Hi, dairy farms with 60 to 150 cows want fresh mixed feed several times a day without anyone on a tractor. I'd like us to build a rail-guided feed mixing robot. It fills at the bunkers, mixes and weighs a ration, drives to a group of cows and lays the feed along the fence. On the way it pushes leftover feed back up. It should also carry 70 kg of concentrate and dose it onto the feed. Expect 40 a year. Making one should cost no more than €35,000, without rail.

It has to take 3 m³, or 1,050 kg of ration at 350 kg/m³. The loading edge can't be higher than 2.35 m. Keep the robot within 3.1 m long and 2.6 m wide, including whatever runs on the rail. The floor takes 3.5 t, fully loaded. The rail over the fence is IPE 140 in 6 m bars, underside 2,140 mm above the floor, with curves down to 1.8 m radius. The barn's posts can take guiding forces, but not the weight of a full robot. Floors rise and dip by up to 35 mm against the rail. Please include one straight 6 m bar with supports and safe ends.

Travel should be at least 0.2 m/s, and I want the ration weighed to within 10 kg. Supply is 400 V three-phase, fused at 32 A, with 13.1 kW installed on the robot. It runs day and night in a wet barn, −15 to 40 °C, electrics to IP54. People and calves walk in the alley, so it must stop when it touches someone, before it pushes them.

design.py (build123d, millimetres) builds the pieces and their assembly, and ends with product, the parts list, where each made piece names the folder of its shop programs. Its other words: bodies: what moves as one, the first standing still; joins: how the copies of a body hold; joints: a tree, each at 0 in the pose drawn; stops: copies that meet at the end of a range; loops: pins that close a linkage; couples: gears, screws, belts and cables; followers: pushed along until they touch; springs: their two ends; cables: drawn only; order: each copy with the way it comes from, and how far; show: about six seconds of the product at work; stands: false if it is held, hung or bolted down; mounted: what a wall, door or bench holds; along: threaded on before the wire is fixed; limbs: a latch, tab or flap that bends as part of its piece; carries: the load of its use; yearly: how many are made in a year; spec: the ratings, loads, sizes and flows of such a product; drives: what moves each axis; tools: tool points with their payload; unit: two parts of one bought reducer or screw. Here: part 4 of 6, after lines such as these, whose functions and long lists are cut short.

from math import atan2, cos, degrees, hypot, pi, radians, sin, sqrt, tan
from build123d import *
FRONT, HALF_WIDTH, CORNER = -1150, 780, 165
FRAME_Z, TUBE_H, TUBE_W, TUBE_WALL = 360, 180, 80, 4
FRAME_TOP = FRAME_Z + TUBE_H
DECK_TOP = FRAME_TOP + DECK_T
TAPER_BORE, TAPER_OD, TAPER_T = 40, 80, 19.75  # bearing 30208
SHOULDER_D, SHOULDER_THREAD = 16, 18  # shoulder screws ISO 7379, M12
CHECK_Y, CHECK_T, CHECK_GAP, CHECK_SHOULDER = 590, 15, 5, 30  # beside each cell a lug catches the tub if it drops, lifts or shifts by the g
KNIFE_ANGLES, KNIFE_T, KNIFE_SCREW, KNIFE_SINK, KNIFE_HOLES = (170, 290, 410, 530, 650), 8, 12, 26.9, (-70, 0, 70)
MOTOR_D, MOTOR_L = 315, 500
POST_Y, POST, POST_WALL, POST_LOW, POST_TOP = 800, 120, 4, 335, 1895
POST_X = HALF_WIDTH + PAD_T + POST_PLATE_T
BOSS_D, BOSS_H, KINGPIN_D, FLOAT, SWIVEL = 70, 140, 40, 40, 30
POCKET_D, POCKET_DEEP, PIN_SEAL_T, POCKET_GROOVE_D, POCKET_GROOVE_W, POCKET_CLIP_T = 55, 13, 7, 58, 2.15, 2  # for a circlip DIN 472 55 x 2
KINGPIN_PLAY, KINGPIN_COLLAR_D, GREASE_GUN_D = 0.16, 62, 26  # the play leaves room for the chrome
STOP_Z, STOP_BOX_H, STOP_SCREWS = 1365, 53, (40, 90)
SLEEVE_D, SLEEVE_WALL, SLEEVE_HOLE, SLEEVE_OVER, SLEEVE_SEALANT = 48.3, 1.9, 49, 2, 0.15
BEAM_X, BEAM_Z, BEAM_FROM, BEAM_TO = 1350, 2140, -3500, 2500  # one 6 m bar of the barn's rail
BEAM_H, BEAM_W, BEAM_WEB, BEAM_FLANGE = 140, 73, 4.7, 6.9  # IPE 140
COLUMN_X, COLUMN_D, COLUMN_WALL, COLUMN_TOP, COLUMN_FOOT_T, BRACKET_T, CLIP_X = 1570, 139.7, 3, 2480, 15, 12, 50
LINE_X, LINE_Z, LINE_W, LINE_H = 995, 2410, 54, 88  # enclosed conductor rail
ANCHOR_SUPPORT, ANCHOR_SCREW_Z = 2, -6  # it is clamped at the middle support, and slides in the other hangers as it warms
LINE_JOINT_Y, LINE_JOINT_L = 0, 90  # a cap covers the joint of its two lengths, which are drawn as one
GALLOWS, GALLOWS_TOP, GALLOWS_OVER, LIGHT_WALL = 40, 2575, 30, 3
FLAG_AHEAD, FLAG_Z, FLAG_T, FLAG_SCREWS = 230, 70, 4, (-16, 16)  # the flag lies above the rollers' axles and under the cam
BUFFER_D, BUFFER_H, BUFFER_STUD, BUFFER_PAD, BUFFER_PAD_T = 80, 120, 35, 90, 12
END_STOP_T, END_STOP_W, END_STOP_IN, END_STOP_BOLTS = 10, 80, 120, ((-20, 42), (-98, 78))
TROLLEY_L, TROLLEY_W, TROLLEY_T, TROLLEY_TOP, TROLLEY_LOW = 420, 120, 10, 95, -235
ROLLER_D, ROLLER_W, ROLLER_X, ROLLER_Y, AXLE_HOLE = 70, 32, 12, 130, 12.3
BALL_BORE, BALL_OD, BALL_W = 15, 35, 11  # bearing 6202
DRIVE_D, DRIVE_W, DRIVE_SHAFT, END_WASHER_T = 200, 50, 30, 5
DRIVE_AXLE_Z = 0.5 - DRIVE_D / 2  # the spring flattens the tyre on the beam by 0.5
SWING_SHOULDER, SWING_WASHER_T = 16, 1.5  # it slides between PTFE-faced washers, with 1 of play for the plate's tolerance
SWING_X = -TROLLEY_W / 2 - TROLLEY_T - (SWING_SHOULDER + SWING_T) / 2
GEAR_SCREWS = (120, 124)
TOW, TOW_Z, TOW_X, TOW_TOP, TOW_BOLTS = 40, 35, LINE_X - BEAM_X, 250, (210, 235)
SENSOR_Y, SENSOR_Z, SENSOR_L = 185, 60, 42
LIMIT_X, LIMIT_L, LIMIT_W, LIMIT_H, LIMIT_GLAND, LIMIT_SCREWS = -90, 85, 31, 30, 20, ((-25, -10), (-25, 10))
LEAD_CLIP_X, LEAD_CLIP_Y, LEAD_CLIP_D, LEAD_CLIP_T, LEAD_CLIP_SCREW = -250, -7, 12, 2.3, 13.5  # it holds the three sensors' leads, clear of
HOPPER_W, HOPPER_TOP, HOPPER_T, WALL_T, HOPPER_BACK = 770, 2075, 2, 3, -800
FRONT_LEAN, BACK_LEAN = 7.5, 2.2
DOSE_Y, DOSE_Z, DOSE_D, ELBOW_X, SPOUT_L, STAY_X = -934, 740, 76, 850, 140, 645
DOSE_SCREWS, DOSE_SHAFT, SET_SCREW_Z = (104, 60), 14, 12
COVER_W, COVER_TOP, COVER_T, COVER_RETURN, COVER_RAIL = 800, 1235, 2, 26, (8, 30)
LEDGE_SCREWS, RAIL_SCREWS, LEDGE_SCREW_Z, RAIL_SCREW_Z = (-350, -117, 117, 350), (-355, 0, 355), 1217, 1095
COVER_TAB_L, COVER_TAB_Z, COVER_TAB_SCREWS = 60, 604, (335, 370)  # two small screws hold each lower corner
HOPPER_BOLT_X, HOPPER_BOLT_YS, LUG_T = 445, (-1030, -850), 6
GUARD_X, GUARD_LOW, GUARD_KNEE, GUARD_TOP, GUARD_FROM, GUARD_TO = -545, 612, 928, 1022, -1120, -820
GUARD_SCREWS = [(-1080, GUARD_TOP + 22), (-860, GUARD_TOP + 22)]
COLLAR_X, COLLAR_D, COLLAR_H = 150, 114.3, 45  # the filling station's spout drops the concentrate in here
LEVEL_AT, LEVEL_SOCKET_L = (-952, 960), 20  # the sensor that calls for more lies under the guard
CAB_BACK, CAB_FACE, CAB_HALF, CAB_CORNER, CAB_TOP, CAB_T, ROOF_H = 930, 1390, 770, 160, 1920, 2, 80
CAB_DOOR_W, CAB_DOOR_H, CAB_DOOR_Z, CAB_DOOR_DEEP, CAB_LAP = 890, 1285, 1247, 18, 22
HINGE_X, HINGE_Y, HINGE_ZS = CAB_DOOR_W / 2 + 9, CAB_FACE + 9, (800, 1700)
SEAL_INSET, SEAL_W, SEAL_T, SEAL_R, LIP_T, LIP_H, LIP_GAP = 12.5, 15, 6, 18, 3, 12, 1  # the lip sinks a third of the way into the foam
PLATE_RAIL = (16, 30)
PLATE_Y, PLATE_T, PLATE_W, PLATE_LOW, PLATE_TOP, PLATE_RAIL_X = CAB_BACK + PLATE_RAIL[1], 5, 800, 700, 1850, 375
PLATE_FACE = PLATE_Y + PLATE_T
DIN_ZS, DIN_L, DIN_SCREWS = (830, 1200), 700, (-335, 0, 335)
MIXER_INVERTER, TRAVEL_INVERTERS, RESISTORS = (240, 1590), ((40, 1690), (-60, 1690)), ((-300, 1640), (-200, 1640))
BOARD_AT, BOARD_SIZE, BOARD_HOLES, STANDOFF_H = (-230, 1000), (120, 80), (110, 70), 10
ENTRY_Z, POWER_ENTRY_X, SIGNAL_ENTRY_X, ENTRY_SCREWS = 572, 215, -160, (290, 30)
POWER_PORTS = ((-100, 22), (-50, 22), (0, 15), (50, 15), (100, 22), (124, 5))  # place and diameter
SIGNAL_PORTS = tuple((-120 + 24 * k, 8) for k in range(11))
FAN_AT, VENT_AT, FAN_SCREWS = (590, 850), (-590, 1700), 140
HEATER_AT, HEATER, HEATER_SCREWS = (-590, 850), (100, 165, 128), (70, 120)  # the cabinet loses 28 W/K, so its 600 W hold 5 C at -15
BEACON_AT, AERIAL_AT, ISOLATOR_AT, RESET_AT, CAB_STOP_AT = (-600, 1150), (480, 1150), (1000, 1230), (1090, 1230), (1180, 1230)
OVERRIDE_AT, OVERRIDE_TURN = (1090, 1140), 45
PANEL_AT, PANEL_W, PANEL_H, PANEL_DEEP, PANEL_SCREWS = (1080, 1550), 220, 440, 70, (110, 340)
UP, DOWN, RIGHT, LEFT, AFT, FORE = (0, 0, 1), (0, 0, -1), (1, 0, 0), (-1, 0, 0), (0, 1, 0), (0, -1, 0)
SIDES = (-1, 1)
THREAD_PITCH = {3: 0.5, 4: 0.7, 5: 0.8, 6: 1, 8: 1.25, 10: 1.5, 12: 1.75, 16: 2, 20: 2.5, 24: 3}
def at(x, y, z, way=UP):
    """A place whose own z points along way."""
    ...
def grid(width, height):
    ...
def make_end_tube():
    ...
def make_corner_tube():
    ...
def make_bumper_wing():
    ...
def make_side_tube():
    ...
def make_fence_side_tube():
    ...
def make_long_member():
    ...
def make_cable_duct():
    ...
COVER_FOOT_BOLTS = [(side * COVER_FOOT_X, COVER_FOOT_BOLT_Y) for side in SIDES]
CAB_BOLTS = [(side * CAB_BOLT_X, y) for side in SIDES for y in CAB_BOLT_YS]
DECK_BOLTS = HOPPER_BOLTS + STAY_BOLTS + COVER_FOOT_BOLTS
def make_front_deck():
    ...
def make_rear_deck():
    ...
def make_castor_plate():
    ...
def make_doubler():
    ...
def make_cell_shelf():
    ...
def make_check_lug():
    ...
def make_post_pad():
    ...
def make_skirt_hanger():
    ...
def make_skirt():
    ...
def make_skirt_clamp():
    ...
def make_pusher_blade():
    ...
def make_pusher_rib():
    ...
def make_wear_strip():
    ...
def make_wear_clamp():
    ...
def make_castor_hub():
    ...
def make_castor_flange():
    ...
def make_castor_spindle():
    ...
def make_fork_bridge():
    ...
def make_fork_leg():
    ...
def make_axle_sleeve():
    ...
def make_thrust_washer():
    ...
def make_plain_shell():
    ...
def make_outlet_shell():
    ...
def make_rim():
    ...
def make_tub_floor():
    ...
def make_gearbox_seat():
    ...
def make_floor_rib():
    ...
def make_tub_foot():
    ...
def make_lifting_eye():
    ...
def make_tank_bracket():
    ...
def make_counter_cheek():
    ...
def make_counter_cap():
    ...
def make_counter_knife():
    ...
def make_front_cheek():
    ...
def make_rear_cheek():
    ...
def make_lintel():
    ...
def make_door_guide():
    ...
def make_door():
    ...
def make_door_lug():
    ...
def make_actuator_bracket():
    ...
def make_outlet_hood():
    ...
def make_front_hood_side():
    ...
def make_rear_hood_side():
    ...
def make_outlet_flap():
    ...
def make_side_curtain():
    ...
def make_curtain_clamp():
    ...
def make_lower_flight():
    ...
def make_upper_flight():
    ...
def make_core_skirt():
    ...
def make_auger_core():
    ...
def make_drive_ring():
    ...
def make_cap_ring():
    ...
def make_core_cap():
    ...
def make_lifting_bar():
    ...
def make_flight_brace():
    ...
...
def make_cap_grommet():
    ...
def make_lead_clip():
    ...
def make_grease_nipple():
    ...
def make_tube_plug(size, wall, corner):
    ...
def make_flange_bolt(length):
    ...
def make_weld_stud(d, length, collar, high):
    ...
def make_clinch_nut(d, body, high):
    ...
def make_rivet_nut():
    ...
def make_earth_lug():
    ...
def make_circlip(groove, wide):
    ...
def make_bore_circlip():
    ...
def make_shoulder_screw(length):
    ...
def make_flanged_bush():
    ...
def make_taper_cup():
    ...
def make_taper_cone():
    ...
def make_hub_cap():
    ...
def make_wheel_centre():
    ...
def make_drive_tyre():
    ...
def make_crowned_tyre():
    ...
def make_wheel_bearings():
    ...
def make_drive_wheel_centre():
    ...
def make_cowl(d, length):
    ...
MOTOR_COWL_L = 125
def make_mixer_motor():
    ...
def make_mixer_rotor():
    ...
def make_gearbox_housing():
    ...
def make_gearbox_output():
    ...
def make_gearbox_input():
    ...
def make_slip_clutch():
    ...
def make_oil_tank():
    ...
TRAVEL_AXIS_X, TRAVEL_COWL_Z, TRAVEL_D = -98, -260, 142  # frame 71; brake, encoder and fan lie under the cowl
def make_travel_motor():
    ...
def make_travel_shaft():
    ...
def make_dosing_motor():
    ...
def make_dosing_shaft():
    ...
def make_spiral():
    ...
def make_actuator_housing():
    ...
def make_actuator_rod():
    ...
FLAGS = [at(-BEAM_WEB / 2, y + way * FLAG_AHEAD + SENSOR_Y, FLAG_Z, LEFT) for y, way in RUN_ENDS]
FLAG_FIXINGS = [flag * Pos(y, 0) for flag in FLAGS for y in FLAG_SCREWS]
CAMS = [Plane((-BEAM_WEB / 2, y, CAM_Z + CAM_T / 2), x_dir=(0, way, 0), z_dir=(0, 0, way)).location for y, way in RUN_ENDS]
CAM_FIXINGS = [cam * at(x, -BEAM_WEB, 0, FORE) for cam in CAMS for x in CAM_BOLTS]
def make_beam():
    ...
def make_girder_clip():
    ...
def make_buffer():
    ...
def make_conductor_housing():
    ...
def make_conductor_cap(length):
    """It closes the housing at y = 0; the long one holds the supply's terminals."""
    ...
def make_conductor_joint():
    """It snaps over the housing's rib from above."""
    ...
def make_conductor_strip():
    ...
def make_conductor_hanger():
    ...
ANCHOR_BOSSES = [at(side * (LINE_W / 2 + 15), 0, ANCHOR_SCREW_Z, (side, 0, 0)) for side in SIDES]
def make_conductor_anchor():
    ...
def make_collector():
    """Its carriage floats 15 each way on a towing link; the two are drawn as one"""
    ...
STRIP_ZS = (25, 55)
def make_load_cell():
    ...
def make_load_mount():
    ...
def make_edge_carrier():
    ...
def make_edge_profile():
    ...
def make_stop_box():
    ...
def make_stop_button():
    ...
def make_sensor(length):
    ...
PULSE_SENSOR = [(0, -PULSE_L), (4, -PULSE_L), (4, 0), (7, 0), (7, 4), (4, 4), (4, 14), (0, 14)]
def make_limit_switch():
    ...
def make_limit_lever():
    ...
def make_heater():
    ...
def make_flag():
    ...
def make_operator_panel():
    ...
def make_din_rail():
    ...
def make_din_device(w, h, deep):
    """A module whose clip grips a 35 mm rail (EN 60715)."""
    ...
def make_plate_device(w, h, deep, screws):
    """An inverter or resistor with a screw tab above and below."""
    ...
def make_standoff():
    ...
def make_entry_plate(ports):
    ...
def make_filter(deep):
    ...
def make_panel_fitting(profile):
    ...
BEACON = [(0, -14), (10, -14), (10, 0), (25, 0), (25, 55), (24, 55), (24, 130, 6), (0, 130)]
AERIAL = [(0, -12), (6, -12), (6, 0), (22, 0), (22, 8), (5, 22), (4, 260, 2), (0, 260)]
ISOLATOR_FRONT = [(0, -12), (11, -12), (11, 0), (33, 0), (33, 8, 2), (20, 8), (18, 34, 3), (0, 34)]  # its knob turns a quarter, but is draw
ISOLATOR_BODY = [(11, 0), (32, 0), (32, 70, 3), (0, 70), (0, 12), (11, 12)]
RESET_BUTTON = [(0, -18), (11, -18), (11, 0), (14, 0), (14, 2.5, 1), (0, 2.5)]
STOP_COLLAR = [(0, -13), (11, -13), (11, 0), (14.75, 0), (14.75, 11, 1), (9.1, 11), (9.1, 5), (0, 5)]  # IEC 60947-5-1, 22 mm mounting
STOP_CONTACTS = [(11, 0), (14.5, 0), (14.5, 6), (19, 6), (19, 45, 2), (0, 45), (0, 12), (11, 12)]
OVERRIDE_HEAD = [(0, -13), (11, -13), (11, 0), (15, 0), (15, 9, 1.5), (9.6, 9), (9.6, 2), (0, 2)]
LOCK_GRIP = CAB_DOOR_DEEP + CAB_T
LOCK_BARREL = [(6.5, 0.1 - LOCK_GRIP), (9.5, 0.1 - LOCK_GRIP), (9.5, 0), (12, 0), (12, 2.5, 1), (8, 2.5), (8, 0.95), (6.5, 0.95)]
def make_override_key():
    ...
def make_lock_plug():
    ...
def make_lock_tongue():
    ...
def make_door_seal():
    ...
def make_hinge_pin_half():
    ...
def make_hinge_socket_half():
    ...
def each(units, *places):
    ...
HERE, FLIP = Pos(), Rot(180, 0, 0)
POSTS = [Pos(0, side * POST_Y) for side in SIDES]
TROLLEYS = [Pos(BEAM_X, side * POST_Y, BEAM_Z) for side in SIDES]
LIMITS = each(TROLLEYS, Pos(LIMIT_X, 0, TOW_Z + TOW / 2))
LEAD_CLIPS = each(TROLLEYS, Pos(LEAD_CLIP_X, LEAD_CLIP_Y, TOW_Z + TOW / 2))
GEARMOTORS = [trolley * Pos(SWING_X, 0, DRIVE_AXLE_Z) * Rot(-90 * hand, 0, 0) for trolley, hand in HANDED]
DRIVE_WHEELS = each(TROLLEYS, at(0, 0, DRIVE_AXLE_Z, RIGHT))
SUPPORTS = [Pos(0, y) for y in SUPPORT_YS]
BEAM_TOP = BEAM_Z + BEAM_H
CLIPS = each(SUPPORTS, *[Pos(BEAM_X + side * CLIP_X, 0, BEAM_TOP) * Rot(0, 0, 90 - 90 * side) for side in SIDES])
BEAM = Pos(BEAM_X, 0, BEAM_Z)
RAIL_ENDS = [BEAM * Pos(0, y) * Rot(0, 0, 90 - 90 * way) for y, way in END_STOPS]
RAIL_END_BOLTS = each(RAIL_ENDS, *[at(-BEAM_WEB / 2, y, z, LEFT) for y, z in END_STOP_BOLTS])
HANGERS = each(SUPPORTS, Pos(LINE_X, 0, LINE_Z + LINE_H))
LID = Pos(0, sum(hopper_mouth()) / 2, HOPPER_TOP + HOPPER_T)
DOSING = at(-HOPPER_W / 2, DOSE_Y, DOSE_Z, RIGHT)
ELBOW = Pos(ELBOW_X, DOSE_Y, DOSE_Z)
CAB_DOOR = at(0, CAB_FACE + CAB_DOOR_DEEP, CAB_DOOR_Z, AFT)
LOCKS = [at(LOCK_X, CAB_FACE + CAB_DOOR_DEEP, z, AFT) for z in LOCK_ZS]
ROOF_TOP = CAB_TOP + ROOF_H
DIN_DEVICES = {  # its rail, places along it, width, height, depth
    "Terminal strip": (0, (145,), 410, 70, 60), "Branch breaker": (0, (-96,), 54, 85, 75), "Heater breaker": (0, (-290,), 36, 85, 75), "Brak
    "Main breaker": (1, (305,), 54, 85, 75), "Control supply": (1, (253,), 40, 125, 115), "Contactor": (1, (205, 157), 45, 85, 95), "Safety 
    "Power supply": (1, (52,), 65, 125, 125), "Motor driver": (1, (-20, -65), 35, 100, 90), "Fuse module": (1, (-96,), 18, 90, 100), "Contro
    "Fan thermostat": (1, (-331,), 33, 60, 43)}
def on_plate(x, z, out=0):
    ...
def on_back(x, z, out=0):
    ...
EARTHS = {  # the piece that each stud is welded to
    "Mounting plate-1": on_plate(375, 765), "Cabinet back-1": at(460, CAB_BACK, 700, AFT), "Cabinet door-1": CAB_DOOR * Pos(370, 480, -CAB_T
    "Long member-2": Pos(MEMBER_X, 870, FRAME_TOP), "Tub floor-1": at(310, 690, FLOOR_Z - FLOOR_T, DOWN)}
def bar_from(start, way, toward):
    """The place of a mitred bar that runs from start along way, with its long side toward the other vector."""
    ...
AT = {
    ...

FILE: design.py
    "Travel motor": GEARMOTORS,
    "Travel motor cowl": each(GEARMOTORS, Pos(TRAVEL_AXIS_X, 0, TRAVEL_COWL_Z)),
    "Travel motor shaft": each(DRIVE_WHEELS, Pos(0, 0, SWING_X)),
    "Travel motor bolt": each(TROLLEYS, *[at(SWING_X - 12, y, z + DRIVE_AXLE_Z, LEFT) for y, z in grid(*GEAR_SCREWS)]),
    "Drive wheel centre": DRIVE_WHEELS,
    "Drive wheel tyre": DRIVE_WHEELS,
    "Drive wheel washer": each(DRIVE_WHEELS, Pos(0, 0, DRIVE_W / 2)),
    "Drive wheel bolt": each(DRIVE_WHEELS, Pos(0, 0, DRIVE_W / 2 + END_WASHER_T)),
    "Tow arm": each(TROLLEYS, bar_from((-CHEEK_X - TROLLEY_T, 0, TOW_Z), LEFT, DOWN)),
    "Tow upright": each(TROLLEYS, bar_from((TOW_X, 0, TOW_TOP), DOWN, LEFT)),
    "Collector": each(POSTS, Pos(LINE_X, 0, LINE_Z)),
    "Collector screw": each(TROLLEYS, *[at(TOW_X + TOW / 2 - LIGHT_WALL, 0, z, LEFT) for z in TOW_BOLTS]),
    "Reference sensor": each(TROLLEYS, at(-CHEEK_X - TROLLEY_T, SENSOR_Y, SENSOR_Z, LEFT)),
    "Sensor nut": each(TROLLEYS, at(-CHEEK_X, SENSOR_Y, SENSOR_Z, RIGHT)),
    "Pulse sensor": each(TROLLEYS, at(-CHEEK_X - TROLLEY_T, *PULSE_AT, LEFT)),
    "Pulse sensor nut": each(TROLLEYS, at(-CHEEK_X, *PULSE_AT, RIGHT)),
    "Final limit switch": LIMITS,
    "Limit switch lever": LIMITS,
    "Limit switch screw": each(LIMITS, *[Pos(x, y, LIMIT_H) for x, y in LIMIT_SCREWS]),
    "Lead clip": LEAD_CLIPS,
    "Lead clip screw": each(LEAD_CLIPS, Pos(0, LEAD_CLIP_SCREW, 1.6)),
    "Column": each(SUPPORTS, Pos(COLUMN_X, 0, COLUMN_FOOT_T)),
    "Column plug": each(SUPPORTS, Pos(COLUMN_X, 0, COLUMN_TOP)),
    "Column foot": each(SUPPORTS, Pos(COLUMN_X, 0)),
    "Beam bracket": each(SUPPORTS, Pos(BEAM_X, 0, BEAM_TOP)),
    "Bracket gusset": each(SUPPORTS, at(COLUMN_X - COLUMN_D / 2, 0, BEAM_TOP + BRACKET_T, FORE)),
    "Gallows upright": each(SUPPORTS, Pos(BEAM_X, 0, BEAM_TOP + BRACKET_T)),
    "Gallows arm": each(SUPPORTS, bar_from((LINE_X - GALLOWS_OVER, 0, GALLOWS_TOP - GALLOWS / 2), RIGHT, UP)),
    "Gallows plug": each(SUPPORTS, at(LINE_X - GALLOWS_OVER, 0, GALLOWS_TOP - GALLOWS / 2, LEFT)),
    "Guide beam": [BEAM],
    "Girder clip": CLIPS,
    "Clip bolt": each(CLIPS, Pos(0, 0, BRACKET_T)),
    "Clip nut": each(CLIPS, Pos(0, 0, -20) * FLIP),
    "End stop": each(RAIL_ENDS, at(-BEAM_WEB / 2 - END_STOP_T, 0, 0, RIGHT)),
    "Buffer pad": each(RAIL_ENDS, at(0, -BUFFER_PAD_T, BLOCK_Z, AFT)),
    "End stop bolt": each(RAIL_END_BOLTS, Pos(0, 0, END_STOP_T)),
    "End stop nut": each(RAIL_END_BOLTS, Pos(0, 0, -BEAM_WEB) * FLIP),
    "Rail buffer": each(RAIL_ENDS, at(0, 0, BLOCK_Z, AFT)),
    "Reference flag": each([BEAM], *FLAGS),
    "Flag screw": [BEAM * place * Pos(0, 0, FLAG_T) for place in FLAG_FIXINGS],
    "Limit cam": each([BEAM], *CAMS),
    "Cam bolt": each([BEAM], *CAM_FIXINGS),
    "Conductor housing": [Pos(LINE_X, 0, LINE_Z)],
    "Conductor strip": [Pos(LINE_X + side * (LINE_W / 2 - 3.75), 0, LINE_Z + z) for side in SIDES for z in STRIP_ZS],
    "Conductor end cap": [Pos(LINE_X, BEAM_FROM, LINE_Z) * Rot(0, 0, 180)],
    "Conductor end feed": [Pos(LINE_X, BEAM_TO, LINE_Z)],
    "Conductor joint cap": [Pos(LINE_X, LINE_JOINT_Y, LINE_Z)],
    "Conductor hanger": [place for k, place in enumerate(HANGERS) if k != ANCHOR_SUPPORT],
    "Conductor anchor": [HANGERS[ANCHOR_SUPPORT]],
    "Anchor screw": [HANGERS[ANCHOR_SUPPORT] * boss * Pos(0, 0, 4) for boss in ANCHOR_BOSSES],
    "Hanger nut": each(SUPPORTS, Pos(LINE_X, 0, GALLOWS_TOP)),
    "Motor wall": [at(-HOPPER_W / 2, 0, 0, RIGHT)],
    "Wall nut": [at(-INNER_W / 2, y, z, RIGHT) for y, z in WALL_NUTS],
    "Level socket": [at(-HOPPER_W / 2, *LEVEL_AT, LEFT)],
    "Level sensor": [at(-HOPPER_W / 2 - LEVEL_SOCKET_L, *LEVEL_AT, LEFT)],
    "Spout wall": [at(INNER_W / 2, 0, 0, RIGHT)],
    "Hopper front": [Pos(0, DOSE_Y, DOSE_Z) * Rot(FRONT_LEAN, 0, 0) * at(0, HOPPER_T - DOSE_D / 2, 0, FORE)],
    "Hopper back": [Pos(0, DOSE_Y, DOSE_Z) * Rot(BACK_LEAN, 0, 0) * at(0, DOSE_D / 2, 0, FORE)],
    "Trough": [Pos(0, DOSE_Y, DOSE_Z)],
    "Ledge": [Pos(0, 0, COVER_TOP - WALL_T)],
    "Top rail": [Pos(0, FRONT + COVER_T + COVER_RAIL[0] / 2, LEDGE_SCREW_Z)],
    "Cover rail": [Pos(0, FRONT + COVER_T + COVER_RAIL[0] / 2, RAIL_SCREW_Z)],
    "Cover tab": [Pos(side * COVER_TAB_X, FRONT + COVER_T + COVER_RAIL[0] / 2, COVER_TAB_Z) * Rot(0, 0, 90 - 90 * side) for side in SIDES],
    "Cover foot": [Pos(x, FRONT + COVER_T, DECK_TOP) for x, _ in COVER_FOOT_BOLTS],
    "Hopper foot": [Pos(side * HOPPER_BOLT_X, sum(HOPPER_BOLT_YS) / 2, DECK_TOP) * Rot(0, 0, 90 - 90 * side) for side in SIDES],
    "Hopper bolt": [Pos(x, y, DECK_TOP + LUG_T) for x, y in DECK_BOLTS],
    "Dosing tube": [bar_from((HOPPER_W / 2, DOSE_Y, DOSE_Z), RIGHT, UP)],
    "Spout": [ELBOW * Rot(0, 45, 0) * bar_from((SPOUT_L, 0, 0), LEFT, UP)],
    "Tube stay": [Pos(STAY_X, DOSE_Y, DECK_TOP)],
    "Dosing motor": [DOSING],
    "Dosing motor shaft": [DOSING],
    "Dosing motor bolt": [DOSING * Pos(x, y, -8) * FLIP for x, y in grid(*DOSE_SCREWS)],
    "Spiral arbor": [DOSING * Pos(0, 0, 4)],
    "Arbor set screw": [DOSING * at(18, 0, 4 + SET_SCREW_Z, RIGHT)],
    "Dosing spiral": [DOSING * Pos(0, 0, 32)],
    "Cover": [Pos(0, FRONT)],
    "Cover screw": [at(x, FRONT, z, FORE) for x, z in COVER_SCREWS],
    "Corner screw": [at(x, FRONT, z, FORE) for x, z in CORNER_SCREWS],
    "Hopper lid": [LID],
    "Filling collar": [LID * Pos(COLLAR_X, 0)],
    "Motor guard": [HERE],
    "Guard end": [at(0, y, 0, FORE) for y in (GUARD_FROM, GUARD_TO + COVER_T)],
    "Guard screw": [at(-HOPPER_W / 2 - COVER_T, y, z, LEFT) for y, z in GUARD_SCREWS],
    "Cabinet shell": [HERE],
    "Cabinet back": [at(0, CAB_BACK, 0, FORE)],
    "Cabinet roof": [Pos(0, 0, ROOF_TOP)],
    "Cabinet floor": [Pos(0, 0, DECK_TOP)],
    "Sealing lip": [at(0, CAB_FACE, CAB_DOOR_Z, AFT)],
    "Cabinet foot": [Pos(x, y, DECK_TOP + CAB_T) * Rot(0, 0, 180 * (x < 0)) for x, y in CAB_BOLTS],
    "Cabinet bolt": [Pos(x, y, FRAME_TOP) * FLIP for x, y in CAB_BOLTS],
    "Cabinet door": [CAB_DOOR],
    "Door seal": [CAB_DOOR * Pos(0, 0, -CAB_T - SEAL_T)],
    "Hinge pin half": [Pos(HINGE_X, HINGE_Y, z) for z in HINGE_ZS],
    "Hinge socket half": [Pos(HINGE_X, HINGE_Y, z) for z in HINGE_ZS],
    "Lock barrel": LOCKS,
    "Lock plug": LOCKS,
    "Lock tongue": each(LOCKS, Pos(0, 0, -LOCK_GRIP)),
    "Tongue screw": each(LOCKS, Pos(0, 0, -LOCK_GRIP - 3) * FLIP),
    "Lock nut": each(LOCKS, Pos(0, 0, -CAB_T) * FLIP),
    "Plate rail": [Pos(side * PLATE_RAIL_X, CAB_BACK + PLATE_RAIL[1] / 2, PLATE_LOW) for side in SIDES],
    "Mounting plate": [at(0, PLATE_FACE, 0, FORE)],
    "Mounting plate bolt": [on_plate(side * PLATE_RAIL_X, z) for side in SIDES for z in PLATE_SCREW_ZS],
    "Earth stud": list(EARTHS.values()),
    "Earth lug": each(EARTHS.values(), Pos(0, 0, 2)),
    "Earth lock washer": each(EARTHS.values(), Pos(0, 0, 3)),
    "Earth nut": each(EARTHS.values(), Pos(0, 0, 3.7)),
    "DIN rail": [on_plate(0, z) for z in DIN_ZS],

    "Device screw": [on_plate(x, z, 4) for x, z in DEVICE_SCREWS] + [on_plate(x, z, 1) for x, z in RAIL_FIXINGS],
    **{name: [on_plate(x, DIN_ZS[rail]) for x in xs] for name, (rail, xs, *_) in DIN_DEVICES.items()},
    "Mixer inverter": [on_plate(*MIXER_INVERTER)],
    "Travel inverter": [on_plate(*spot) for spot in TRAVEL_INVERTERS],
    "Braking resistor": [on_plate(*spot) for spot in RESISTORS],
    "Weighing board": [on_plate(*BOARD_AT, STANDOFF_H)],
    "Board standoff": [on_plate(x, z) for x, z in BOARD_FIXINGS],
    "Board screw": [on_plate(x, z, STANDOFF_H + 1.6) for x, z in BOARD_FIXINGS],
    "Power entry plate": [on_back(POWER_ENTRY_X, ENTRY_Z)],
    "Signal entry plate": [on_back(SIGNAL_ENTRY_X, ENTRY_Z)],
    "Filter fan": [on_back(*FAN_AT)],
    "Outlet filter": [on_back(*VENT_AT)],
    "Cabinet heater": [at(HEATER_AT[0], CAB_BACK, HEATER_AT[1], AFT)],
    "Heater screw": [on_back(x, z) for x, z in HEATER_FIXINGS],
    "Back screw": [on_back(x, z, 8) for x, z in BACK_SCREWS],
    "Back nut": [at(x, CAB_BACK, z, AFT) for x, z in BACK_SCREWS],
    "Reset button": [at(-CAB_HALF, *RESET_AT, LEFT)],
    "Reset nut": [at(CAB_T - CAB_HALF, *RESET_AT, RIGHT)],
    "Beacon": [Pos(*BEACON_AT, ROOF_TOP)],
    "Beacon nut": [Pos(*BEACON_AT, ROOF_TOP - CAB_T) * FLIP],
    "Aerial": [Pos(*AERIAL_AT, ROOF_TOP)],
    "Aerial nut": [Pos(*AERIAL_AT, ROOF_TOP - CAB_T) * FLIP],
    "Isolator handle": [at(-CAB_HALF, *ISOLATOR_AT, LEFT)],
    "Isolator body": [at(CAB_T - CAB_HALF, *ISOLATOR_AT, RIGHT)],
    "Cabinet stop collar": [on_side(*CAB_STOP_AT)],
    "Cabinet stop button": [on_side(*CAB_STOP_AT, -STOP_BOX_H)],
    "Cabinet stop contacts": [on_side(*CAB_STOP_AT, -CAB_T) * FLIP],
    "Override head": [on_side(*OVERRIDE_AT)],
    "Override key": [on_side(*OVERRIDE_AT)],
    "Override contacts": [on_side(*OVERRIDE_AT, -CAB_T) * FLIP],
    "Operator panel": [on_side(*PANEL_AT)],
    "Panel screw": [on_side(*PANEL_AT, -CAB_T) * Pos(x, y) * FLIP for x, y in grid(*PANEL_SCREWS)],
}


def copies(name, piece):
    return [place * piece for place in AT[name]]


if __name__ == "__main__":
    assembly = Compound(children=[
        *copies("End tube", make_end_tube()),  # End tube
        *copies("Corner tube", make_corner_tube()),  # Corner tube
        *copies("Bumper wing", make_bumper_wing()),  # Bumper wing
        *copies("Side tube", make_side_tube()),  # Side tube
        *copies("Fence side tube", make_fence_side_tube()),  # Fence side tube
        *copies("Long member", make_long_member()),  # Long member
        *copies("Front deck", make_front_deck()),  # Front deck
        *copies("Rear deck", make_rear_deck()),  # Rear deck
        *copies("Weld nut", make_thin_nut(8, 14, 6.5)),  # Weld nut
        *copies("Castor plate", make_castor_plate()),  # Castor plate
        *copies("Cable duct", make_cable_duct()),  # Cable duct
        *copies("Doubler", make_doubler()),  # Doubler
        *copies("Check lug", make_check_lug()),  # Check lug
        *copies("Cell shelf", make_cell_shelf()),  # Cell shelf
        *copies("Post pad", make_post_pad()),  # Post pad
        *copies("Skirt hanger", make_skirt_hanger()),  # Skirt hanger
        *copies("Skirt", make_skirt()),  # Skirt
        *copies("Skirt clamp", make_skirt_clamp()),  # Skirt clamp
        *copies("Skirt screw", make_button_screw(6, 12)),  # Skirt screw
        *copies("Pusher blade", make_pusher_blade()),  # Pusher blade
        *copies("Pusher rib", make_pusher_rib()),  # Pusher rib
        *copies("Wear strip", make_wear_strip()),  # Wear strip
        *copies("Wear clamp", make_wear_clamp()),  # Wear clamp
        *copies("Wear stud", make_weld_stud(8, 25, 10, 3.5)),  # Wear stud
        *copies("Wear nut", make_lock_nut(8)),  # Wear nut
        *copies("Safety edge carrier", make_edge_carrier()),  # Safety edge carrier
        *copies("Safety edge profile", make_edge_profile()),  # Safety edge profile
        *copies("Rivet nut", make_rivet_nut()),  # Rivet nut
        *copies("Safety edge screw", make_button_screw(6, 25)),  # Safety edge screw
        *copies("Grommet", make_grommet()),  # Grommet
        *copies("Castor hub", make_castor_hub()),  # Castor hub
        *copies("Castor flange", make_castor_flange()),  # Castor flange
        *copies("Castor spindle", make_castor_spindle()),  # Castor spindle
        *copies("Fork bridge", make_fork_bridge()),  # Fork bridge
        *copies("Fork leg", make_fork_leg()),  # Fork leg
        *copies("Axle sleeve", make_axle_sleeve()),  # Axle sleeve
        *copies("Axle bolt", make_bolt(20, 120)),  # Axle bolt
        *copies("Axle nut", make_lock_nut(20)),  # Axle nut
        *copies("Wheel centre", make_wheel_centre()),  # Wheel centre
        *copies("Wheel tyre", make_crowned_tyre()),  # Wheel tyre
        *copies("Wheel bearings", make_wheel_bearings()),  # Wheel bearings
        *copies("Taper bearing cup", make_taper_cup()),  # Taper bearing cup
        *copies("Taper bearing cone", make_taper_cone()),  # Taper bearing cone
        *copies("Hub seal", make_ring(60, TAPER_OD, 8)),  # Hub seal
        *copies("Hub cap", make_hub_cap()),  # Hub cap
        *copies("Thrust washer", make_thrust_washer()),  # Thrust washer
        *copies("Spindle nut", make_lock_nut(24)),  # Spindle nut
        *copies("Castor bolt", make_bolt(12, 35)),  # Castor bolt
        *copies("Load cell", make_load_cell()),  # Load cell
        *copies("Load cell bolt", make_bolt(12, 50)),  # Load cell bolt
        *copies("Load mount", make_load_mount()),  # Load mount
        *copies("Load mount bolt", make_bolt(12, 45)),  # Load mount bolt
        *copies("Check screw", make_shoulder_screw(CHECK_SHOULDER)),  # Check screw
        *copies("Check washer", make_ring(16.5, 40, 4)),  # Check washer
        *copies("Tub floor", make_tub_floor()),  # Tub floor
        *copies("Gearbox seat", make_gearbox_seat()),  # Gearbox seat
        *copies("Floor rib", make_floor_rib()),  # Floor rib
        *copies("Tub foot", make_tub_foot()),  # Tub foot
        *copies("Outlet shell", make_outlet_shell()),  # Outlet shell
        *copies("Plain shell", make_plain_shell()),  # Plain shell
        *copies("Rim", make_rim()),  # Rim
        *copies("Lifting eye", make_lifting_eye()),  # Lifting eye
        *copies("Tank bracket", make_tank_bracket()),  # Tank bracket
        *copies("Oil tank", make_oil_tank()),  # Oil tank
        *copies("Tank bolt", make_flange_bolt(16)),  # Tank bolt
        *copies("Counter knife cheek", make_counter_cheek()),  # Counter knife cheek
        *copies("Counter knife cap", make_counter_cap()),  # Counter knife cap
        *copies("Counter knife", make_counter_knife()),  # Counter knife
        *copies("Counter knife bolt", make_bolt(16, 50)),  # Counter knife bolt
        *copies("Counter knife nut", make_lock_nut(16)),  # Counter knife nut
        *copies("Front cheek", make_front_cheek()),  # Front cheek
        *copies("Rear cheek", make_rear_cheek()),  # Rear cheek
        *copies("Lintel", make_lintel()),  # Lintel
        *copies("Door guide", make_door_guide()),  # Door guide
        *copies("Outlet hood", make_outlet_hood()),  # Outlet hood
        *copies("Front hood side", make_front_hood_side()),  # Front hood side
        *copies("Rear hood side", make_rear_hood_side()),  # Rear hood side
        *copies("Curtain nut", make_clinch_nut(6, 11, 4)),  # Curtain nut
        *copies("Outlet flap", make_outlet_flap()),  # Outlet flap
        *copies("Side curtain", make_side_curtain()),  # Side curtain
        *copies("Curtain clamp", make_curtain_clamp()),  # Curtain clamp
        *copies("Curtain screw", make_button_screw(6, 16)),  # Curtain screw
        *copies("Guide washer", make_ring(8.4, 24, 2)),  # Guide washer
        *copies("Guide bolt", make_bolt(8, 45)),  # Guide bolt
        *copies("Guide nut", make_lock_nut(8)),  # Guide nut
        *copies("Door", make_door()),  # Door
        *copies("Door lug", make_door_lug()),  # Door lug
        *copies("Actuator bracket", make_actuator_bracket()),  # Actuator bracket
        *copies("Actuator housing", make_actuator_housing()),  # Actuator housing
        *copies("Actuator rod", make_actuator_rod()),  # Actuator rod
        *copies("Clevis bolt", make_bolt(12, 45)),  # Clevis bolt
        *copies("Clevis nut", make_lock_nut(12)),  # Clevis nut
        *copies("Gearbox housing", make_gearbox_housing()),  # Gearbox housing
        *copies("Gearbox output", make_gearbox_output()),  # Gearbox output
        *copies("Gearbox input", make_gearbox_input()),  # Gearbox input
        *copies("Slip clutch", make_slip_clutch()),  # Slip clutch
        *copies("Gearbox bolt", make_bolt(16, 55)),  # Gearbox bolt
        *copies("Mixer motor", make_mixer_motor()),  # Mixer motor
        *copies("Mixer motor cowl", make_cowl(MOTOR_D, MOTOR_COWL_L)),  # Mixer motor cowl
        *copies("Mixer motor rotor", make_mixer_rotor()),  # Mixer motor rotor
        *copies("Mixer motor bolt", make_bolt(16, 65)),  # Mixer motor bolt
        *copies("Mixer motor nut", make_lock_nut(16)),  # Mixer motor nut
        *copies("Core skirt", make_core_skirt()),  # Core skirt
        *copies("Auger core", make_auger_core()),  # Auger core
        *copies("Lower flight", make_lower_flight()),  # Lower flight
        *copies("Upper flight", make_upper_flight()),  # Upper flight
        *copies("Drive ring", make_drive_ring()),  # Drive ring
        *copies("Drive ring bolt", make_bolt(16, 45)),  # Drive ring bolt
        *copies("Lifting bar", make_lifting_bar()),  # Lifting bar
        *copies("Cap ring", make_cap_ring()),  # Cap ring
        *copies("Core cap", make_core_cap()),  # Core cap
        *copies("Cap bolt", make_bolt(8, 12)),  # Cap bolt
        *copies("Flight brace", make_flight_brace()),  # Flight brace
        *copies("Kicker", make_kicker()),  # Kicker
        *copies("Knife seat", make_knife_seat()),  # Knife seat
        *copies("Knife", make_knife()),  # Knife
        *copies("Knife screw", make_countersunk_screw(KNIFE_SCREW, 20)),  # Knife screw
        *copies("Post", make_post()),  # Post
        *copies("Post cap", make_post_cap()),  # Post cap
        *copies("Post plate", make_post_plate()),  # Post plate
        *copies("Post bolt", make_bolt(16, 30)),  # Post bolt
        *copies("Head plate", make_head_plate()),  # Head plate
        *copies("Arm", make_arm()),  # Arm
        *copies("Arm cap", make_arm_cap()),  # Arm cap
        *copies("Kingpin boss", make_kingpin_boss()),  # Kingpin boss
        *copies("Kingpin bush", make_flanged_bush()),  # Kingpin bush
        *copies("Bush circlip", make_bore_circlip()),  # Bush circlip
        *copies("Kingpin seal", make_ring(KINGPIN_D - KINGPIN_PLAY, POCKET_D, PIN_SEAL_T)),  # Kingpin seal
        *copies("Grease nipple", make_grease_nipple()),  # Grease nipple
        *copies("Cap grommet", make_cap_grommet()),  # Cap grommet
        *copies("Cable sleeve", make_ring(SLEEVE_D - 2 * SLEEVE_WALL, SLEEVE_D, POST_X + POST_WALL - HALF_WIDTH + TUBE_W + 2 * SLEEVE_OVER)),  # Cable sleeve
        *copies("Emergency stop box", make_stop_box()),  # Emergency stop box
        *copies("Emergency stop button", make_stop_button()),  # Emergency stop button
        *copies("Stop box screw", make_button_screw(4, 10)),  # Stop box screw
        *copies("Drive cheek", make_drive_cheek()),  # Drive cheek
        *copies("Idle cheek", make_idle_cheek()),  # Idle cheek
        *copies("Trolley block", make_trolley_block()),  # Trolley block
        *copies("Gauge shim", make_gauge_shim()),  # Gauge shim
        *copies("Trolley bolt", make_bolt(10, 30)),  # Trolley bolt
        *copies("Kingpin", make_kingpin()),  # Kingpin
        *copies("Kingpin nut", make_lock_nut(24)),  # Kingpin nut
        *copies("Roller", make_roller()),  # Roller
        *copies("Roller axle", make_roller_axle()),  # Roller axle
        *copies("Roller bearing inner ring", make_ring(BALL_BORE, 21.4, BALL_W)),  # Roller bearing inner ring
        *copies("Roller bearing outer ring", make_ring(21.5, BALL_OD, BALL_W)),  # Roller bearing outer ring
        *copies("Bearing spacer", make_ring(BALL_BORE + 0.1, 20, ROLLER_W - 2 * BALL_W)),  # Bearing spacer
        *copies("Roller circlip", make_circlip(14.3, 2.2)),  # Roller circlip
        *copies("Roller nut", make_lock_nut(12)),  # Roller nut
        *copies("Follower lug", make_follower_lug()),  # Follower lug
        *copies("Swing plate", make_swing_plate()),  # Swing plate
        *copies("Swing washer", make_ring(16.5, 30, SWING_WASHER_T)),  # Swing washer
        *copies("Swing screw", make_shoulder_screw(SWING_SHOULDER)),  # Swing screw
        *copies("Swing nut", make_thin_nut(12, 18, 6)),  # Swing nut
        *copies("Cheek lug", make_cheek_lug()),  # Cheek lug
        *copies("Swing lug", make_swing_lug()),  # Swing lug
        *copies("Spring seat", make_spring_seat()),  # Spring seat
        *copies("Traction spring", make_traction_spring()),  # Traction spring
        *copies("Spring bolt", make_bolt(12, 220)),  # Spring bolt
        *copies("Spring bolt nut", make_thin_nut(12, 18, 6)),  # Spring bolt nut
        *copies("Spring nut", make_lock_nut(12)),  # Spring nut
        *copies("Travel motor", make_travel_motor()),  # Travel motor
        *copies("Travel motor cowl", make_cowl(TRAVEL_D, 110)),  # Travel motor cowl
        *copies("Travel motor shaft", make_travel_shaft()),  # Travel motor shaft
        *copies("Travel motor bolt", make_bolt(8, 20)),  # Travel motor bolt
        *copies("Drive wheel centre", make_drive_wheel_centre()),  # Drive wheel centre
        *copies("Drive wheel tyre", make_drive_tyre()),  # Drive wheel tyre
        *copies("Drive wheel washer", make_ring(10.5, 40, END_WASHER_T)),  # Drive wheel washer
        *copies("Drive wheel bolt", make_bolt(10, 25)),  # Drive wheel bolt
        *copies("Tow arm", make_tow_arm()),  # Tow arm
        *copies("Tow upright", make_tow_upright()),  # Tow upright
        *copies("Collector", make_collector()),  # Collector
        *copies("Collector screw", make_button_screw(6, 16)),  # Collector screw
        *copies("Reference sensor", make_sensor(SENSOR_L)),  # Reference sensor
        *copies("Sensor nut", make_thin_nut(18, 24, 4)),  # Sensor nut
        *copies("Pulse sensor", make_panel_fitting(PULSE_SENSOR)),  # Pulse sensor
        *copies("Pulse sensor nut", make_thin_nut(8, 13, 4)),  # Pulse sensor nut
        *copies("Final limit switch", make_limit_switch()),  # Final limit switch
        *copies("Limit switch lever", make_limit_lever()),  # Limit switch lever
        *copies("Limit switch screw", make_button_screw(4, 35)),  # Limit switch screw
        *copies("Lead clip", make_lead_clip()),  # Lead clip
        *copies("Lead clip screw", make_button_screw(5, 10)),  # Lead clip screw
        *copies("Column", make_column()),  # Column
        *copies("Column plug", make_tube_plug(COLUMN_D, COLUMN_WALL, None)),  # Column plug
        *copies("Column foot", make_column_foot()),  # Column foot
        *copies("Beam bracket", make_beam_bracket()),  # Beam bracket
        *copies("Bracket gusset", make_bracket_gusset()),  # Bracket gusset
        *copies("Gallows upright", make_gallows_upright()),  # Gallows upright
        *copies("Gallows arm", make_gallows_arm()),  # Gallows arm
        *copies("Gallows plug", make_tube_plug(GALLOWS, LIGHT_WALL, 2 * LIGHT_WALL)),  # Gallows plug
        *copies("Guide beam", make_beam()),  # Guide beam
        *copies("Girder clip", make_girder_clip()),  # Girder clip
        *copies("Clip bolt", make_bolt(12, 50)),  # Clip bolt
        *copies("Clip nut", make_lock_nut(12)),  # Clip nut
        *copies("End stop", make_end_stop()),  # End stop
        *copies("Buffer pad", make_buffer_pad()),  # Buffer pad
        *copies("End stop bolt", make_bolt(12, 35)),  # End stop bolt
        *copies("End stop nut", make_lock_nut(12)),  # End stop nut
        *copies("Rail buffer", make_buffer()),  # Rail buffer
        *copies("Reference flag", make_flag()),  # Reference flag
        *copies("Flag screw", make_countersunk_screw(4, 10)),  # Flag screw
        *copies("Limit cam", make_limit_cam()),  # Limit cam
        *copies("Cam bolt", make_bolt(6, 20)),  # Cam bolt
        *copies("Conductor housing", make_conductor_housing()),  # Conductor housing
        *copies("Conductor strip", make_conductor_strip()),  # Conductor strip
        *copies("Conductor end cap", make_conductor_cap(3)),  # Conductor end cap
        *copies("Conductor end feed", make_conductor_cap(120)),  # Conductor end feed
        *copies("Conductor joint cap", make_conductor_joint()),  # Conductor joint cap
        *copies("Conductor hanger", make_conductor_hanger()),  # Conductor hanger
        *copies("Conductor anchor", make_conductor_anchor()),  # Conductor anchor
        *copies("Anchor screw", make_bolt(6, 16)),  # Anchor screw
        *copies("Hanger nut", make_lock_nut(8)),  # Hanger nut
        *copies("Motor wall", make_motor_wall()),  # Motor wall
        *copies("Wall nut", make_clinch_nut(6, 11, 4)),  # Wall nut
        *copies("Level socket", make_ring(18, 30, LEVEL_SOCKET_L)),  # Level socket
        *copies("Level sensor", make_sensor(52)),  # Level sensor
        *copies("Spout wall", make_spout_wall()),  # Spout wall
        *copies("Hopper front", make_hopper_front()),  # Hopper front
        *copies("Hopper back", make_hopper_back()),  # Hopper back
        *copies("Trough", make_trough()),  # Trough
        *copies("Ledge", make_ledge()),  # Ledge
        *copies("Top rail", make_top_rail()),  # Top rail
        *copies("Cover rail", make_cover_rail()),  # Cover rail
        *copies("Cover tab", make_cover_tab()),  # Cover tab
        *copies("Cover foot", make_cover_foot()),  # Cover foot
        *copies("Hopper foot", make_hopper_foot()),  # Hopper foot
        *copies("Hopper bolt", make_flange_bolt(20)),  # Hopper bolt
        *copies("Dosing tube", make_dosing_tube()),  # Dosing tube
        *copies("Spout", make_spout()),  # Spout
        *copies("Tube stay", make_tube_stay()),  # Tube stay
        *copies("Dosing motor", make_dosing_motor()),  # Dosing motor
        *copies("Dosing motor shaft", make_dosing_shaft()),  # Dosing motor shaft
        *copies("Dosing motor bolt", make_bolt(6, 16)),  # Dosing motor bolt
        *copies("Spiral arbor", make_spiral_arbor()),  # Spiral arbor
        *copies("Arbor set screw", make_plug(8, 12)),  # Arbor set screw
        *copies("Dosing spiral", make_spiral()),  # Dosing spiral
        *copies("Cover", make_cover()),  # Cover
        *copies("Cover screw", make_button_screw(6, 10)),  # Cover screw
        *copies("Corner screw", make_button_screw(5, 10)),  # Corner screw
        *copies("Hopper lid", make_hopper_lid()),  # Hopper lid
        *copies("Filling collar", make_filling_collar()),  # Filling collar
        *copies("Motor guard", make_motor_guard()),  # Motor guard
        *copies("Guard end", make_guard_end()),  # Guard end
        *copies("Guard screw", make_button_screw(6, 10)),  # Guard screw
        *copies("Cabinet shell", make_cabinet_shell()),  # Cabinet shell
        *copies("Cabinet back", make_cabinet_back()),  # Cabinet back
        *copies("Cabinet roof", make_cabinet_roof()),  # Cabinet roof
        *copies("Cabinet floor", make_cabinet_floor()),  # Cabinet floor
        *copies("Sealing lip", make_sealing_lip()),  # Sealing lip
        *copies("Cabinet foot", make_cabinet_foot()),  # Cabinet foot
        *copies("Cabinet bolt", make_flange_bolt(16)),  # Cabinet bolt
        *copies("Cabinet door", make_cabinet_door()),  # Cabinet door
        *copies("Door seal", make_door_seal()),  # Door seal
        *copies("Hinge pin half", make_hinge_pin_half()),  # Hinge pin half
        *copies("Hinge socket half", make_hinge_socket_half()),  # Hinge socket half
        *copies("Lock barrel", make_panel_fitting(LOCK_BARREL)),  # Lock barrel
        *copies("Lock plug", make_lock_plug()),  # Lock plug
        *copies("Lock tongue", make_lock_tongue()),  # Lock tongue
        *copies("Tongue screw", make_button_screw(5, 10)),  # Tongue screw
        *copies("Lock nut", make_thin_nut(19, 22, 3)),  # Lock nut
        *copies("Plate rail", make_plate_rail()),  # Plate rail
        *copies("Mounting plate", make_mounting_plate()),  # Mounting plate
        *copies("Mounting plate bolt", make_flange_bolt(16)),  # Mounting plate bolt
        *copies("Earth stud", make_weld_stud(6, 12, 12, 2)),  # Earth stud
        *copies("Earth lug", make_earth_lug()),  # Earth lug
        *copies("Earth lock washer", make_ring(6.4, 11, 0.7)),  # Earth lock washer
        *copies("Earth nut", make_thin_nut(6, 10, 5.2)),  # Earth nut
        *copies("DIN rail", make_din_rail()),  # DIN rail
        *copies("Device screw", make_button_screw(5, 10)),  # Device screw
        *copies("Terminal strip", make_din_device(*DIN_DEVICES["Terminal strip"][2:])),  # Terminal strip
        *copies("Branch breaker", make_din_device(*DIN_DEVICES["Branch breaker"][2:])),  # Branch breaker
        *copies("Heater breaker", make_din_device(*DIN_DEVICES["Heater breaker"][2:])),  # Heater breaker
        *copies("Brake relay", make_din_device(*DIN_DEVICES["Brake relay"][2:])),  # Brake relay
        *copies("Main breaker", make_din_device(*DIN_DEVICES["Main breaker"][2:])),  # Main breaker
        *copies("Control supply", make_din_device(*DIN_DEVICES["Control supply"][2:])),  # Control supply
        *copies("Contactor", make_din_device(*DIN_DEVICES["Contactor"][2:])),  # Contactor
        *copies("Safety relay", make_din_device(*DIN_DEVICES["Safety relay"][2:])),  # Safety relay
        *copies("Power supply", make_din_device(*DIN_DEVICES["Power supply"][2:])),  # Power supply
        *copies("Motor driver", make_din_device(*DIN_DEVICES["Motor driver"][2:])),  # Motor driver
        *copies("Fuse module", make_din_device(*DIN_DEVICES["Fuse module"][2:])),  # Fuse module
        *copies("Controller", make_din_device(*DIN_DEVICES["Controller"][2:])),  # Controller
        *copies("Fan thermostat", make_din_device(*DIN_DEVICES["Fan thermostat"][2:])),  # Fan thermostat
        *copies("Mixer inverter", make_plate_device(180, 385, 240, grid(140, 410))),  # Mixer inverter
        *copies("Travel inverter", make_plate_device(70, 172, 165, [(0, -98), (0, 98)])),  # Travel inverter
        *copies("Braking resistor", make_plate_device(60, 276, 45, [(0, -150), (0, 150)])),  # Braking resistor
        *copies("Weighing board", make_weighing_board()),  # Weighing board
        *copies("Board standoff", make_standoff()),  # Board standoff
        *copies("Board screw", make_button_screw(3, 6)),  # Board screw
        *copies("Power entry plate", make_entry_plate(POWER_PORTS)),  # Power entry plate
        *copies("Signal entry plate", make_entry_plate(SIGNAL_PORTS)),  # Signal entry plate
        *copies("Filter fan", make_filter(60)),  # Filter fan
        *copies("Outlet filter", make_filter(20)),  # Outlet filter
        *copies("Cabinet heater", make_heater()),  # Cabinet heater
        *copies("Heater screw", make_button_screw(5, 10)),  # Heater screw
        *copies("Back screw", make_button_screw(4, 12)),  # Back screw
        *copies("Back nut", make_clinch_nut(4, 7.9, 2)),  # Back nut
        *copies("Reset button", make_panel_fitting(RESET_BUTTON)),  # Reset button
        *copies("Reset nut", make_thin_nut(22, 26, 4)),  # Reset nut
        *copies("Beacon", make_panel_fitting(BEACON)),  # Beacon
        *copies("Beacon nut", make_thin_nut(20, 27, 8)),  # Beacon nut
        *copies("Aerial", make_panel_fitting(AERIAL)),  # Aerial
        *copies("Aerial nut", make_thin_nut(12, 17, 4)),  # Aerial nut
        *copies("Isolator handle", make_panel_fitting(ISOLATOR_FRONT)),  # Isolator handle
        *copies("Isolator body", make_panel_fitting(ISOLATOR_BODY)),  # Isolator body
        *copies("Cabinet stop collar", make_panel_fitting(STOP_COLLAR)),  # Cabinet stop collar
        *copies("Cabinet stop button", make_stop_button()),  # Cabinet stop button
        *copies("Cabinet stop contacts", make_panel_fitting(STOP_CONTACTS)),  # Cabinet stop contacts
        *copies("Override head", make_panel_fitting(OVERRIDE_HEAD)),  # Override head
        *copies("Override key", make_override_key()),  # Override key
        *copies("Override contacts", make_panel_fitting(STOP_CONTACTS)),  # Override contacts
        *copies("Operator panel", make_operator_panel()),  # Operator panel
        *copies("Panel screw", make_button_screw(5, 10)),  # Panel screw
    ])

# What each piece is made of, or bought as


def made(material, finish, *names):
    return {name: {"folder": name.lower().replace(" ", "_"), "material": material, "finish": finish} for name in names}


def standard(text, *names):
    """Button and set screws are A2 stainless, press nuts hardened stainless; bolts and nuts are zinc-plated 8.8, the knives' screws 10.9."""
    material = {"ISO7380": STAINLESS, "ISO4026": STAINLESS, "CLINCH": "stainless steel 420"}.get(text.split()[0])
    return {name: {"bought": text, **({"material": material, "finish": BRUSHED} if material else {})} for name in names}


def unit(text, material, finish, grams, **more):
    """A bought unit; grams gives each of its pieces its mass."""
    return {name: {"bought": text, "material": material, "finish": finish, "grams": mass, **more.get(name.split()[-1], {})} for name, mass in grams.items()}


def threads(male, d, places, length, pitch=None):
    """Threads that run from each place along its -z."""
    return {"threads": [{"male": male, "d": d, "pitch": pitch or THREAD_PITCH[d], "from": list(place.position), "to": list((place * Pos(0, 0, -length)).position)} for place in places]}


STEEL, STRONG, STAINLESS, ZINC, BRUSHED = "mild steel S235", "structural steel S355", "stainless steel 304", "zinc steel", "stainless steel"
GEAR_GREY, CASE_GREY = "#8a9096 paint", "#c9cbc8 plastic"
HANGER_STUD = threads(True, 8, [Pos(0, 0, GALLOWS_TOP + 14 - LINE_Z - LINE_H)], 30)
FRAME = ["End tube", "Corner tube", "Bumper wing", "Side tube", "Fence side tube", "Long member", "Castor plate", "Cable duct", "Doubler", "Cell shelf", "Check lug", "Front deck", "Rear deck", "Post pad", "Pusher blade", "Pusher rib"]
POST_PARTS = ["Post", "Post cap", "Post plate", "Arm", "Head plate", "Arm cap", "Kingpin boss"]
SUPPORT_PARTS = ["Column foot", "Column", "Beam bracket", "Bracket gusset", "Gallows upright", "Gallows arm"]
FORK_PARTS = ["Fork bridge", "Fork leg", "Castor spindle"]
TUB_PARTS = ["Tub floor", "Gearbox seat", "Floor rib", "Tub foot", "Outlet shell", "Plain shell", "Rim", "Counter knife cheek", "Counter knife cap", "Front cheek", "Rear cheek", "Lintel", "Actuator bracket",
             "Lifting eye", "Tank bracket"]
HOOD_PARTS = ["Outlet hood", "Front hood side", "Rear hood side"]
AUGER_PARTS = ["Core skirt", "Auger core", "Drive ring", "Lifting bar", "Cap ring", "Lower flight", "Upper flight", "Flight brace", "Kicker", "Knife seat"]
HOPPER_PARTS = ["Motor wall", "Spout wall", "Trough", "Hopper front", "Hopper back", "Ledge", "Top rail", "Cover rail", "Cover tab", "Hopper foot", "Dosing tube", "Spout", "Tube stay"]
CABINET_PARTS = ["Cabinet shell", "Cabinet back", "Cabinet roof", "Cabinet foot", "Cabinet floor", "Sealing lip", "Plate rail"]

# What has no lock nut, jam nut or serration is set with medium thread lock, but for the screws of plastic housings, which it would crack.
PIECES = {
    **made(STRONG, ZINC, *FRAME, *POST_PARTS, *SUPPORT_PARTS, *FORK_PARTS, "Castor hub", "Castor flange"),
    **made(STRONG, ZINC, "Drive cheek", "Idle cheek", "Trolley block", "Swing plate", "Cheek lug", "Swing lug", "Follower lug", "Tow arm", "Tow upright", "End stop", "Buffer pad", "Limit cam"),
    **made(STRONG, "chrome", "Kingpin"),
    **made(STEEL, ZINC, "Skirt hanger", "Skirt clamp", "Wear clamp", "Thrust washer", "Axle sleeve", "Spring seat", "Mounting plate"),
    **made("steel C45", ZINC, "Roller", "Roller axle"),
    **made(STAINLESS, BRUSHED, *TUB_PARTS, *HOPPER_PARTS, *CABINET_PARTS, "Door", "Door lug", "Spiral arbor", "Cover foot", "Hopper lid", "Cabinet door"),
    **made(STAINLESS, BRUSHED, *HOOD_PARTS, "Cover", "Motor guard", "Guard end", "Filling collar", "Gauge shim", "Curtain clamp"),
    **made(STRONG, "dark grey paint", *AUGER_PARTS, "Core cap"),
    **made("alloy steel 42CrMo4", "blackened steel", "Knife", "Counter knife"),
    **made("acetal (POM)", "white plastic", "Door guide"),
    **made("rubber NR", "black rubber", "Wear strip", "Outlet flap", "Side curtain"),
    **made("fabric", "#b4b9c0 plastic", "Skirt"),  # PVC-coated tarpaulin
    **made("spring steel", "blackened steel", "Traction spring"),
    **made("FR4", "green plastic", "Weighing board"),
    **standard("ISO4017 M6x16", "Dosing motor bolt", "Anchor screw"),
    **standard("ISO4017 M6x20", "Cam bolt"),
    **standard("ISO4017 M8x12", "Cap bolt"),
    **standard("ISO4017 M8x20", "Travel motor bolt"),
    **standard("ISO4017 M8x45", "Guide bolt"),
    **standard("ISO4017 M10x25", "Drive wheel bolt"),
    **standard("ISO4017 M10x30", "Trolley bolt"),
    **standard("ISO4017 M12x35", "Castor bolt", "End stop bolt"),
    **standard("ISO4017 M12x45", "Load mount bolt", "Clevis bolt"),
    **standard("ISO4017 M12x50", "Load cell bolt", "Clip bolt"),
    **standard("ISO4017 M12x220", "Spring bolt"),
    **standard("ISO4017 M16x30", "Post bolt"),
    **standard("ISO4017 M16x45", "Drive ring bolt"),
    **standard("ISO4017 M16x50", "Counter knife bolt"),
    **standard("ISO4017 M16x55", "Gearbox bolt"),
    **standard("ISO4017 M16x65", "Mixer motor bolt"),
    **standard("ISO4017 M20x120", "Axle bolt"),
    **standard("ISO7380 M3x6", "Board screw"),
    **standard("ISO7380 M4x10", "Stop box screw"),
    **standard("ISO7380 M4x12", "Back screw"),
    **standard("ISO7380 M4x35", "Limit switch screw"),
    **standard("ISO7380 M5x10", "Device screw", "Tongue screw", "Panel screw", "Heater screw", "Lead clip screw", "Corner screw"),
    **standard("ISO7380 M6x10", "Cover screw", "Guard screw"),
    **standard("ISO7380 M6x12", "Skirt screw"),
    **standard("ISO7380 M6x16", "Collector screw", "Curtain screw"),
    **standard("ISO7380 M6x25", "Safety edge screw"),
    **standard("ISO10642 M4x10", "Flag screw"),
    **standard("ISO10642 M12x20", "Knife screw"),
    **standard("ISO4026 M8x12", "Arbor set screw"),
    **standard("CLINCH M4", "Back nut"),
    **standard("CLINCH M6", "Wall nut", "Curtain nut"),
    **standard("ISO4032 M6", "Earth nut"),
    **standard("ISO4035 M8x1", "Pulse sensor nut"),
    **standard("ISO7040 M8", "Hanger nut", "Guide nut", "Wear nut"),
    **standard("ISO7040 M12", "Roller nut", "Spring nut", "Clip nut", "End stop nut", "Clevis nut"),
    **standard("ISO4035 M12", "Spring bolt nut", "Swing nut"),
    **standard("ISO7040 M16", "Counter knife nut", "Mixer motor nut"),
    **standard("ISO7040 M20", "Axle nut"),
    **standard("ISO7040 M24", "Spindle nut", "Kingpin nut"),
    **standard("BEARING 6202", "Roller bearing inner ring", "Roller bearing outer ring"),
    **unit("serrated flange bolt DIN 6921 M8 x 16, A2", STAINLESS, BRUSHED, {"Cabinet bolt": 14, "Mounting plate bolt": 14, "Tank bolt": 14}, bolt=threads(True, 8, [HERE], 16)),
    **unit("serrated flange bolt DIN 6921 M8 x 20, A2", STAINLESS, BRUSHED, {"Hopper bolt": 16}, bolt=threads(True, 8, [HERE], 20)),
    **unit("hexagon weld nut DIN 929 M8, galvanised with the frame", STEEL, ZINC, {"Weld nut": 6}, nut=threads(False, 8, [Pos(0, 0, 6.5)], 6.5)),
    **unit("drawn-arc weld stud M8 x 25, ISO 13918 PD, galvanised with the frame", STEEL, ZINC, {"Wear stud": 9}, stud=threads(True, 8, [Pos(0, 0, 25)], 16)),
    **unit("earthing weld stud M6 x 12 with a 12 mm collar, A2", STAINLESS, BRUSHED, {"Earth stud": 4}, stud=threads(True, 6, [Pos(0, 0, 12)], 9.5)),
    **unit("blind rivet nut M6, flat head, sheet 3-5.5, steel", STEEL, ZINC, {"Rivet nut": 4.7}, nut=threads(False, 6, [Pos(0, 0, -10)], 6.5)),
    **unit("bearing spacer ring 15 x 20 x 10, ground", "steel C45", "blackened steel", {"Bearing spacer": 11}),
    **unit("retaining ring DIN 471 for a 15 mm shaft", "spring steel", "blackened steel", {"Roller circlip": 0.7}),
    **unit("bore circlip DIN 472 55 x 2, groove 58 x 2.15", "spring steel", "blackened steel", {"Bush circlip": 10}),
    **unit("cone-headed grease nipple M6 x 1", STEEL, ZINC, {"Grease nipple": 3.1}, nipple=threads(True, 6, [HERE], 5.5)),
    **unit("cushioned cable clamp, bore 12, for M5", "steel DC01", ZINC, {"Lead clip": 7.2}),
    **unit("shoulder screw 16 x 16, M12, ISO 7379, 12.9", "alloy steel 42CrMo4", "blackened steel", {"Swing screw": 78}, screw=threads(True, 12, [Pos(0, 0, -SWING_SHOULDER)], SHOULDER_THREAD)),
    **unit("shoulder screw 16 x 30, M12, ISO 7379, A2", STAINLESS, BRUSHED, {"Check screw": 100}, screw=threads(True, 12, [Pos(0, 0, -CHECK_SHOULDER)], SHOULDER_THREAD)),
    **unit("heavy washer 16.5 x 40 x 4, A2", STAINLESS, BRUSHED, {"Check washer": 33}),
    **unit("PTFE-faced bronze thrust washer 16.5 x 30 x 1.5", "phosphor bronze", "brass", {"Swing washer": 6}),
    **unit("shaft end washer 10.5 x 40 x 5", "steel C45", ZINC, {"Drive wheel washer": 46}),
    **unit("wide washer 8.4 x 24 x 2, A2", STAINLESS, BRUSHED, {"Guide washer": 6}),
    **unit("serrated lock washer DIN 6798 A 6.4", "spring steel", ZINC, {"Earth lock washer": 0.4}),
    **unit("crimp ring lug for M6, one or two wires of 6 mm2", "copper", "copper", {"Earth lug": 3}),
    **unit("push-in grommet for a 14 mm hole in 4 mm plate", "rubber EPDM", "black rubber", {"Grommet": 1.2}),
    **unit("split push-in grommet for a 64 mm hole in 4 mm plate, ports 22, 15 and 8", "rubber EPDM", "black rubber", {"Cap grommet": 42}),
    **unit("rigid PVC pipe 48.3 x 1.9, cut to length", "PVC", "grey plastic", {"Cable sleeve": 46}),
    **unit("ribbed plug for tube 139.7 x 3", "LDPE", "black plastic", {"Column plug": 85}),
    **unit("ribbed plug for square tube 40 x 3", "LDPE", "black plastic", {"Gallows plug": 9}),

    **unit("flanged bronze bush 40 x 44 x 20, flange 53, ISO 3547, with grease pockets", "phosphor bronze", "brass", {"Kingpin bush": 55}),
    **unit("wiper ring in a steel case, for a 40 mm rod, 55 x 7, NBR", "rubber NBR", "black rubber", {"Kingpin seal": 18}),
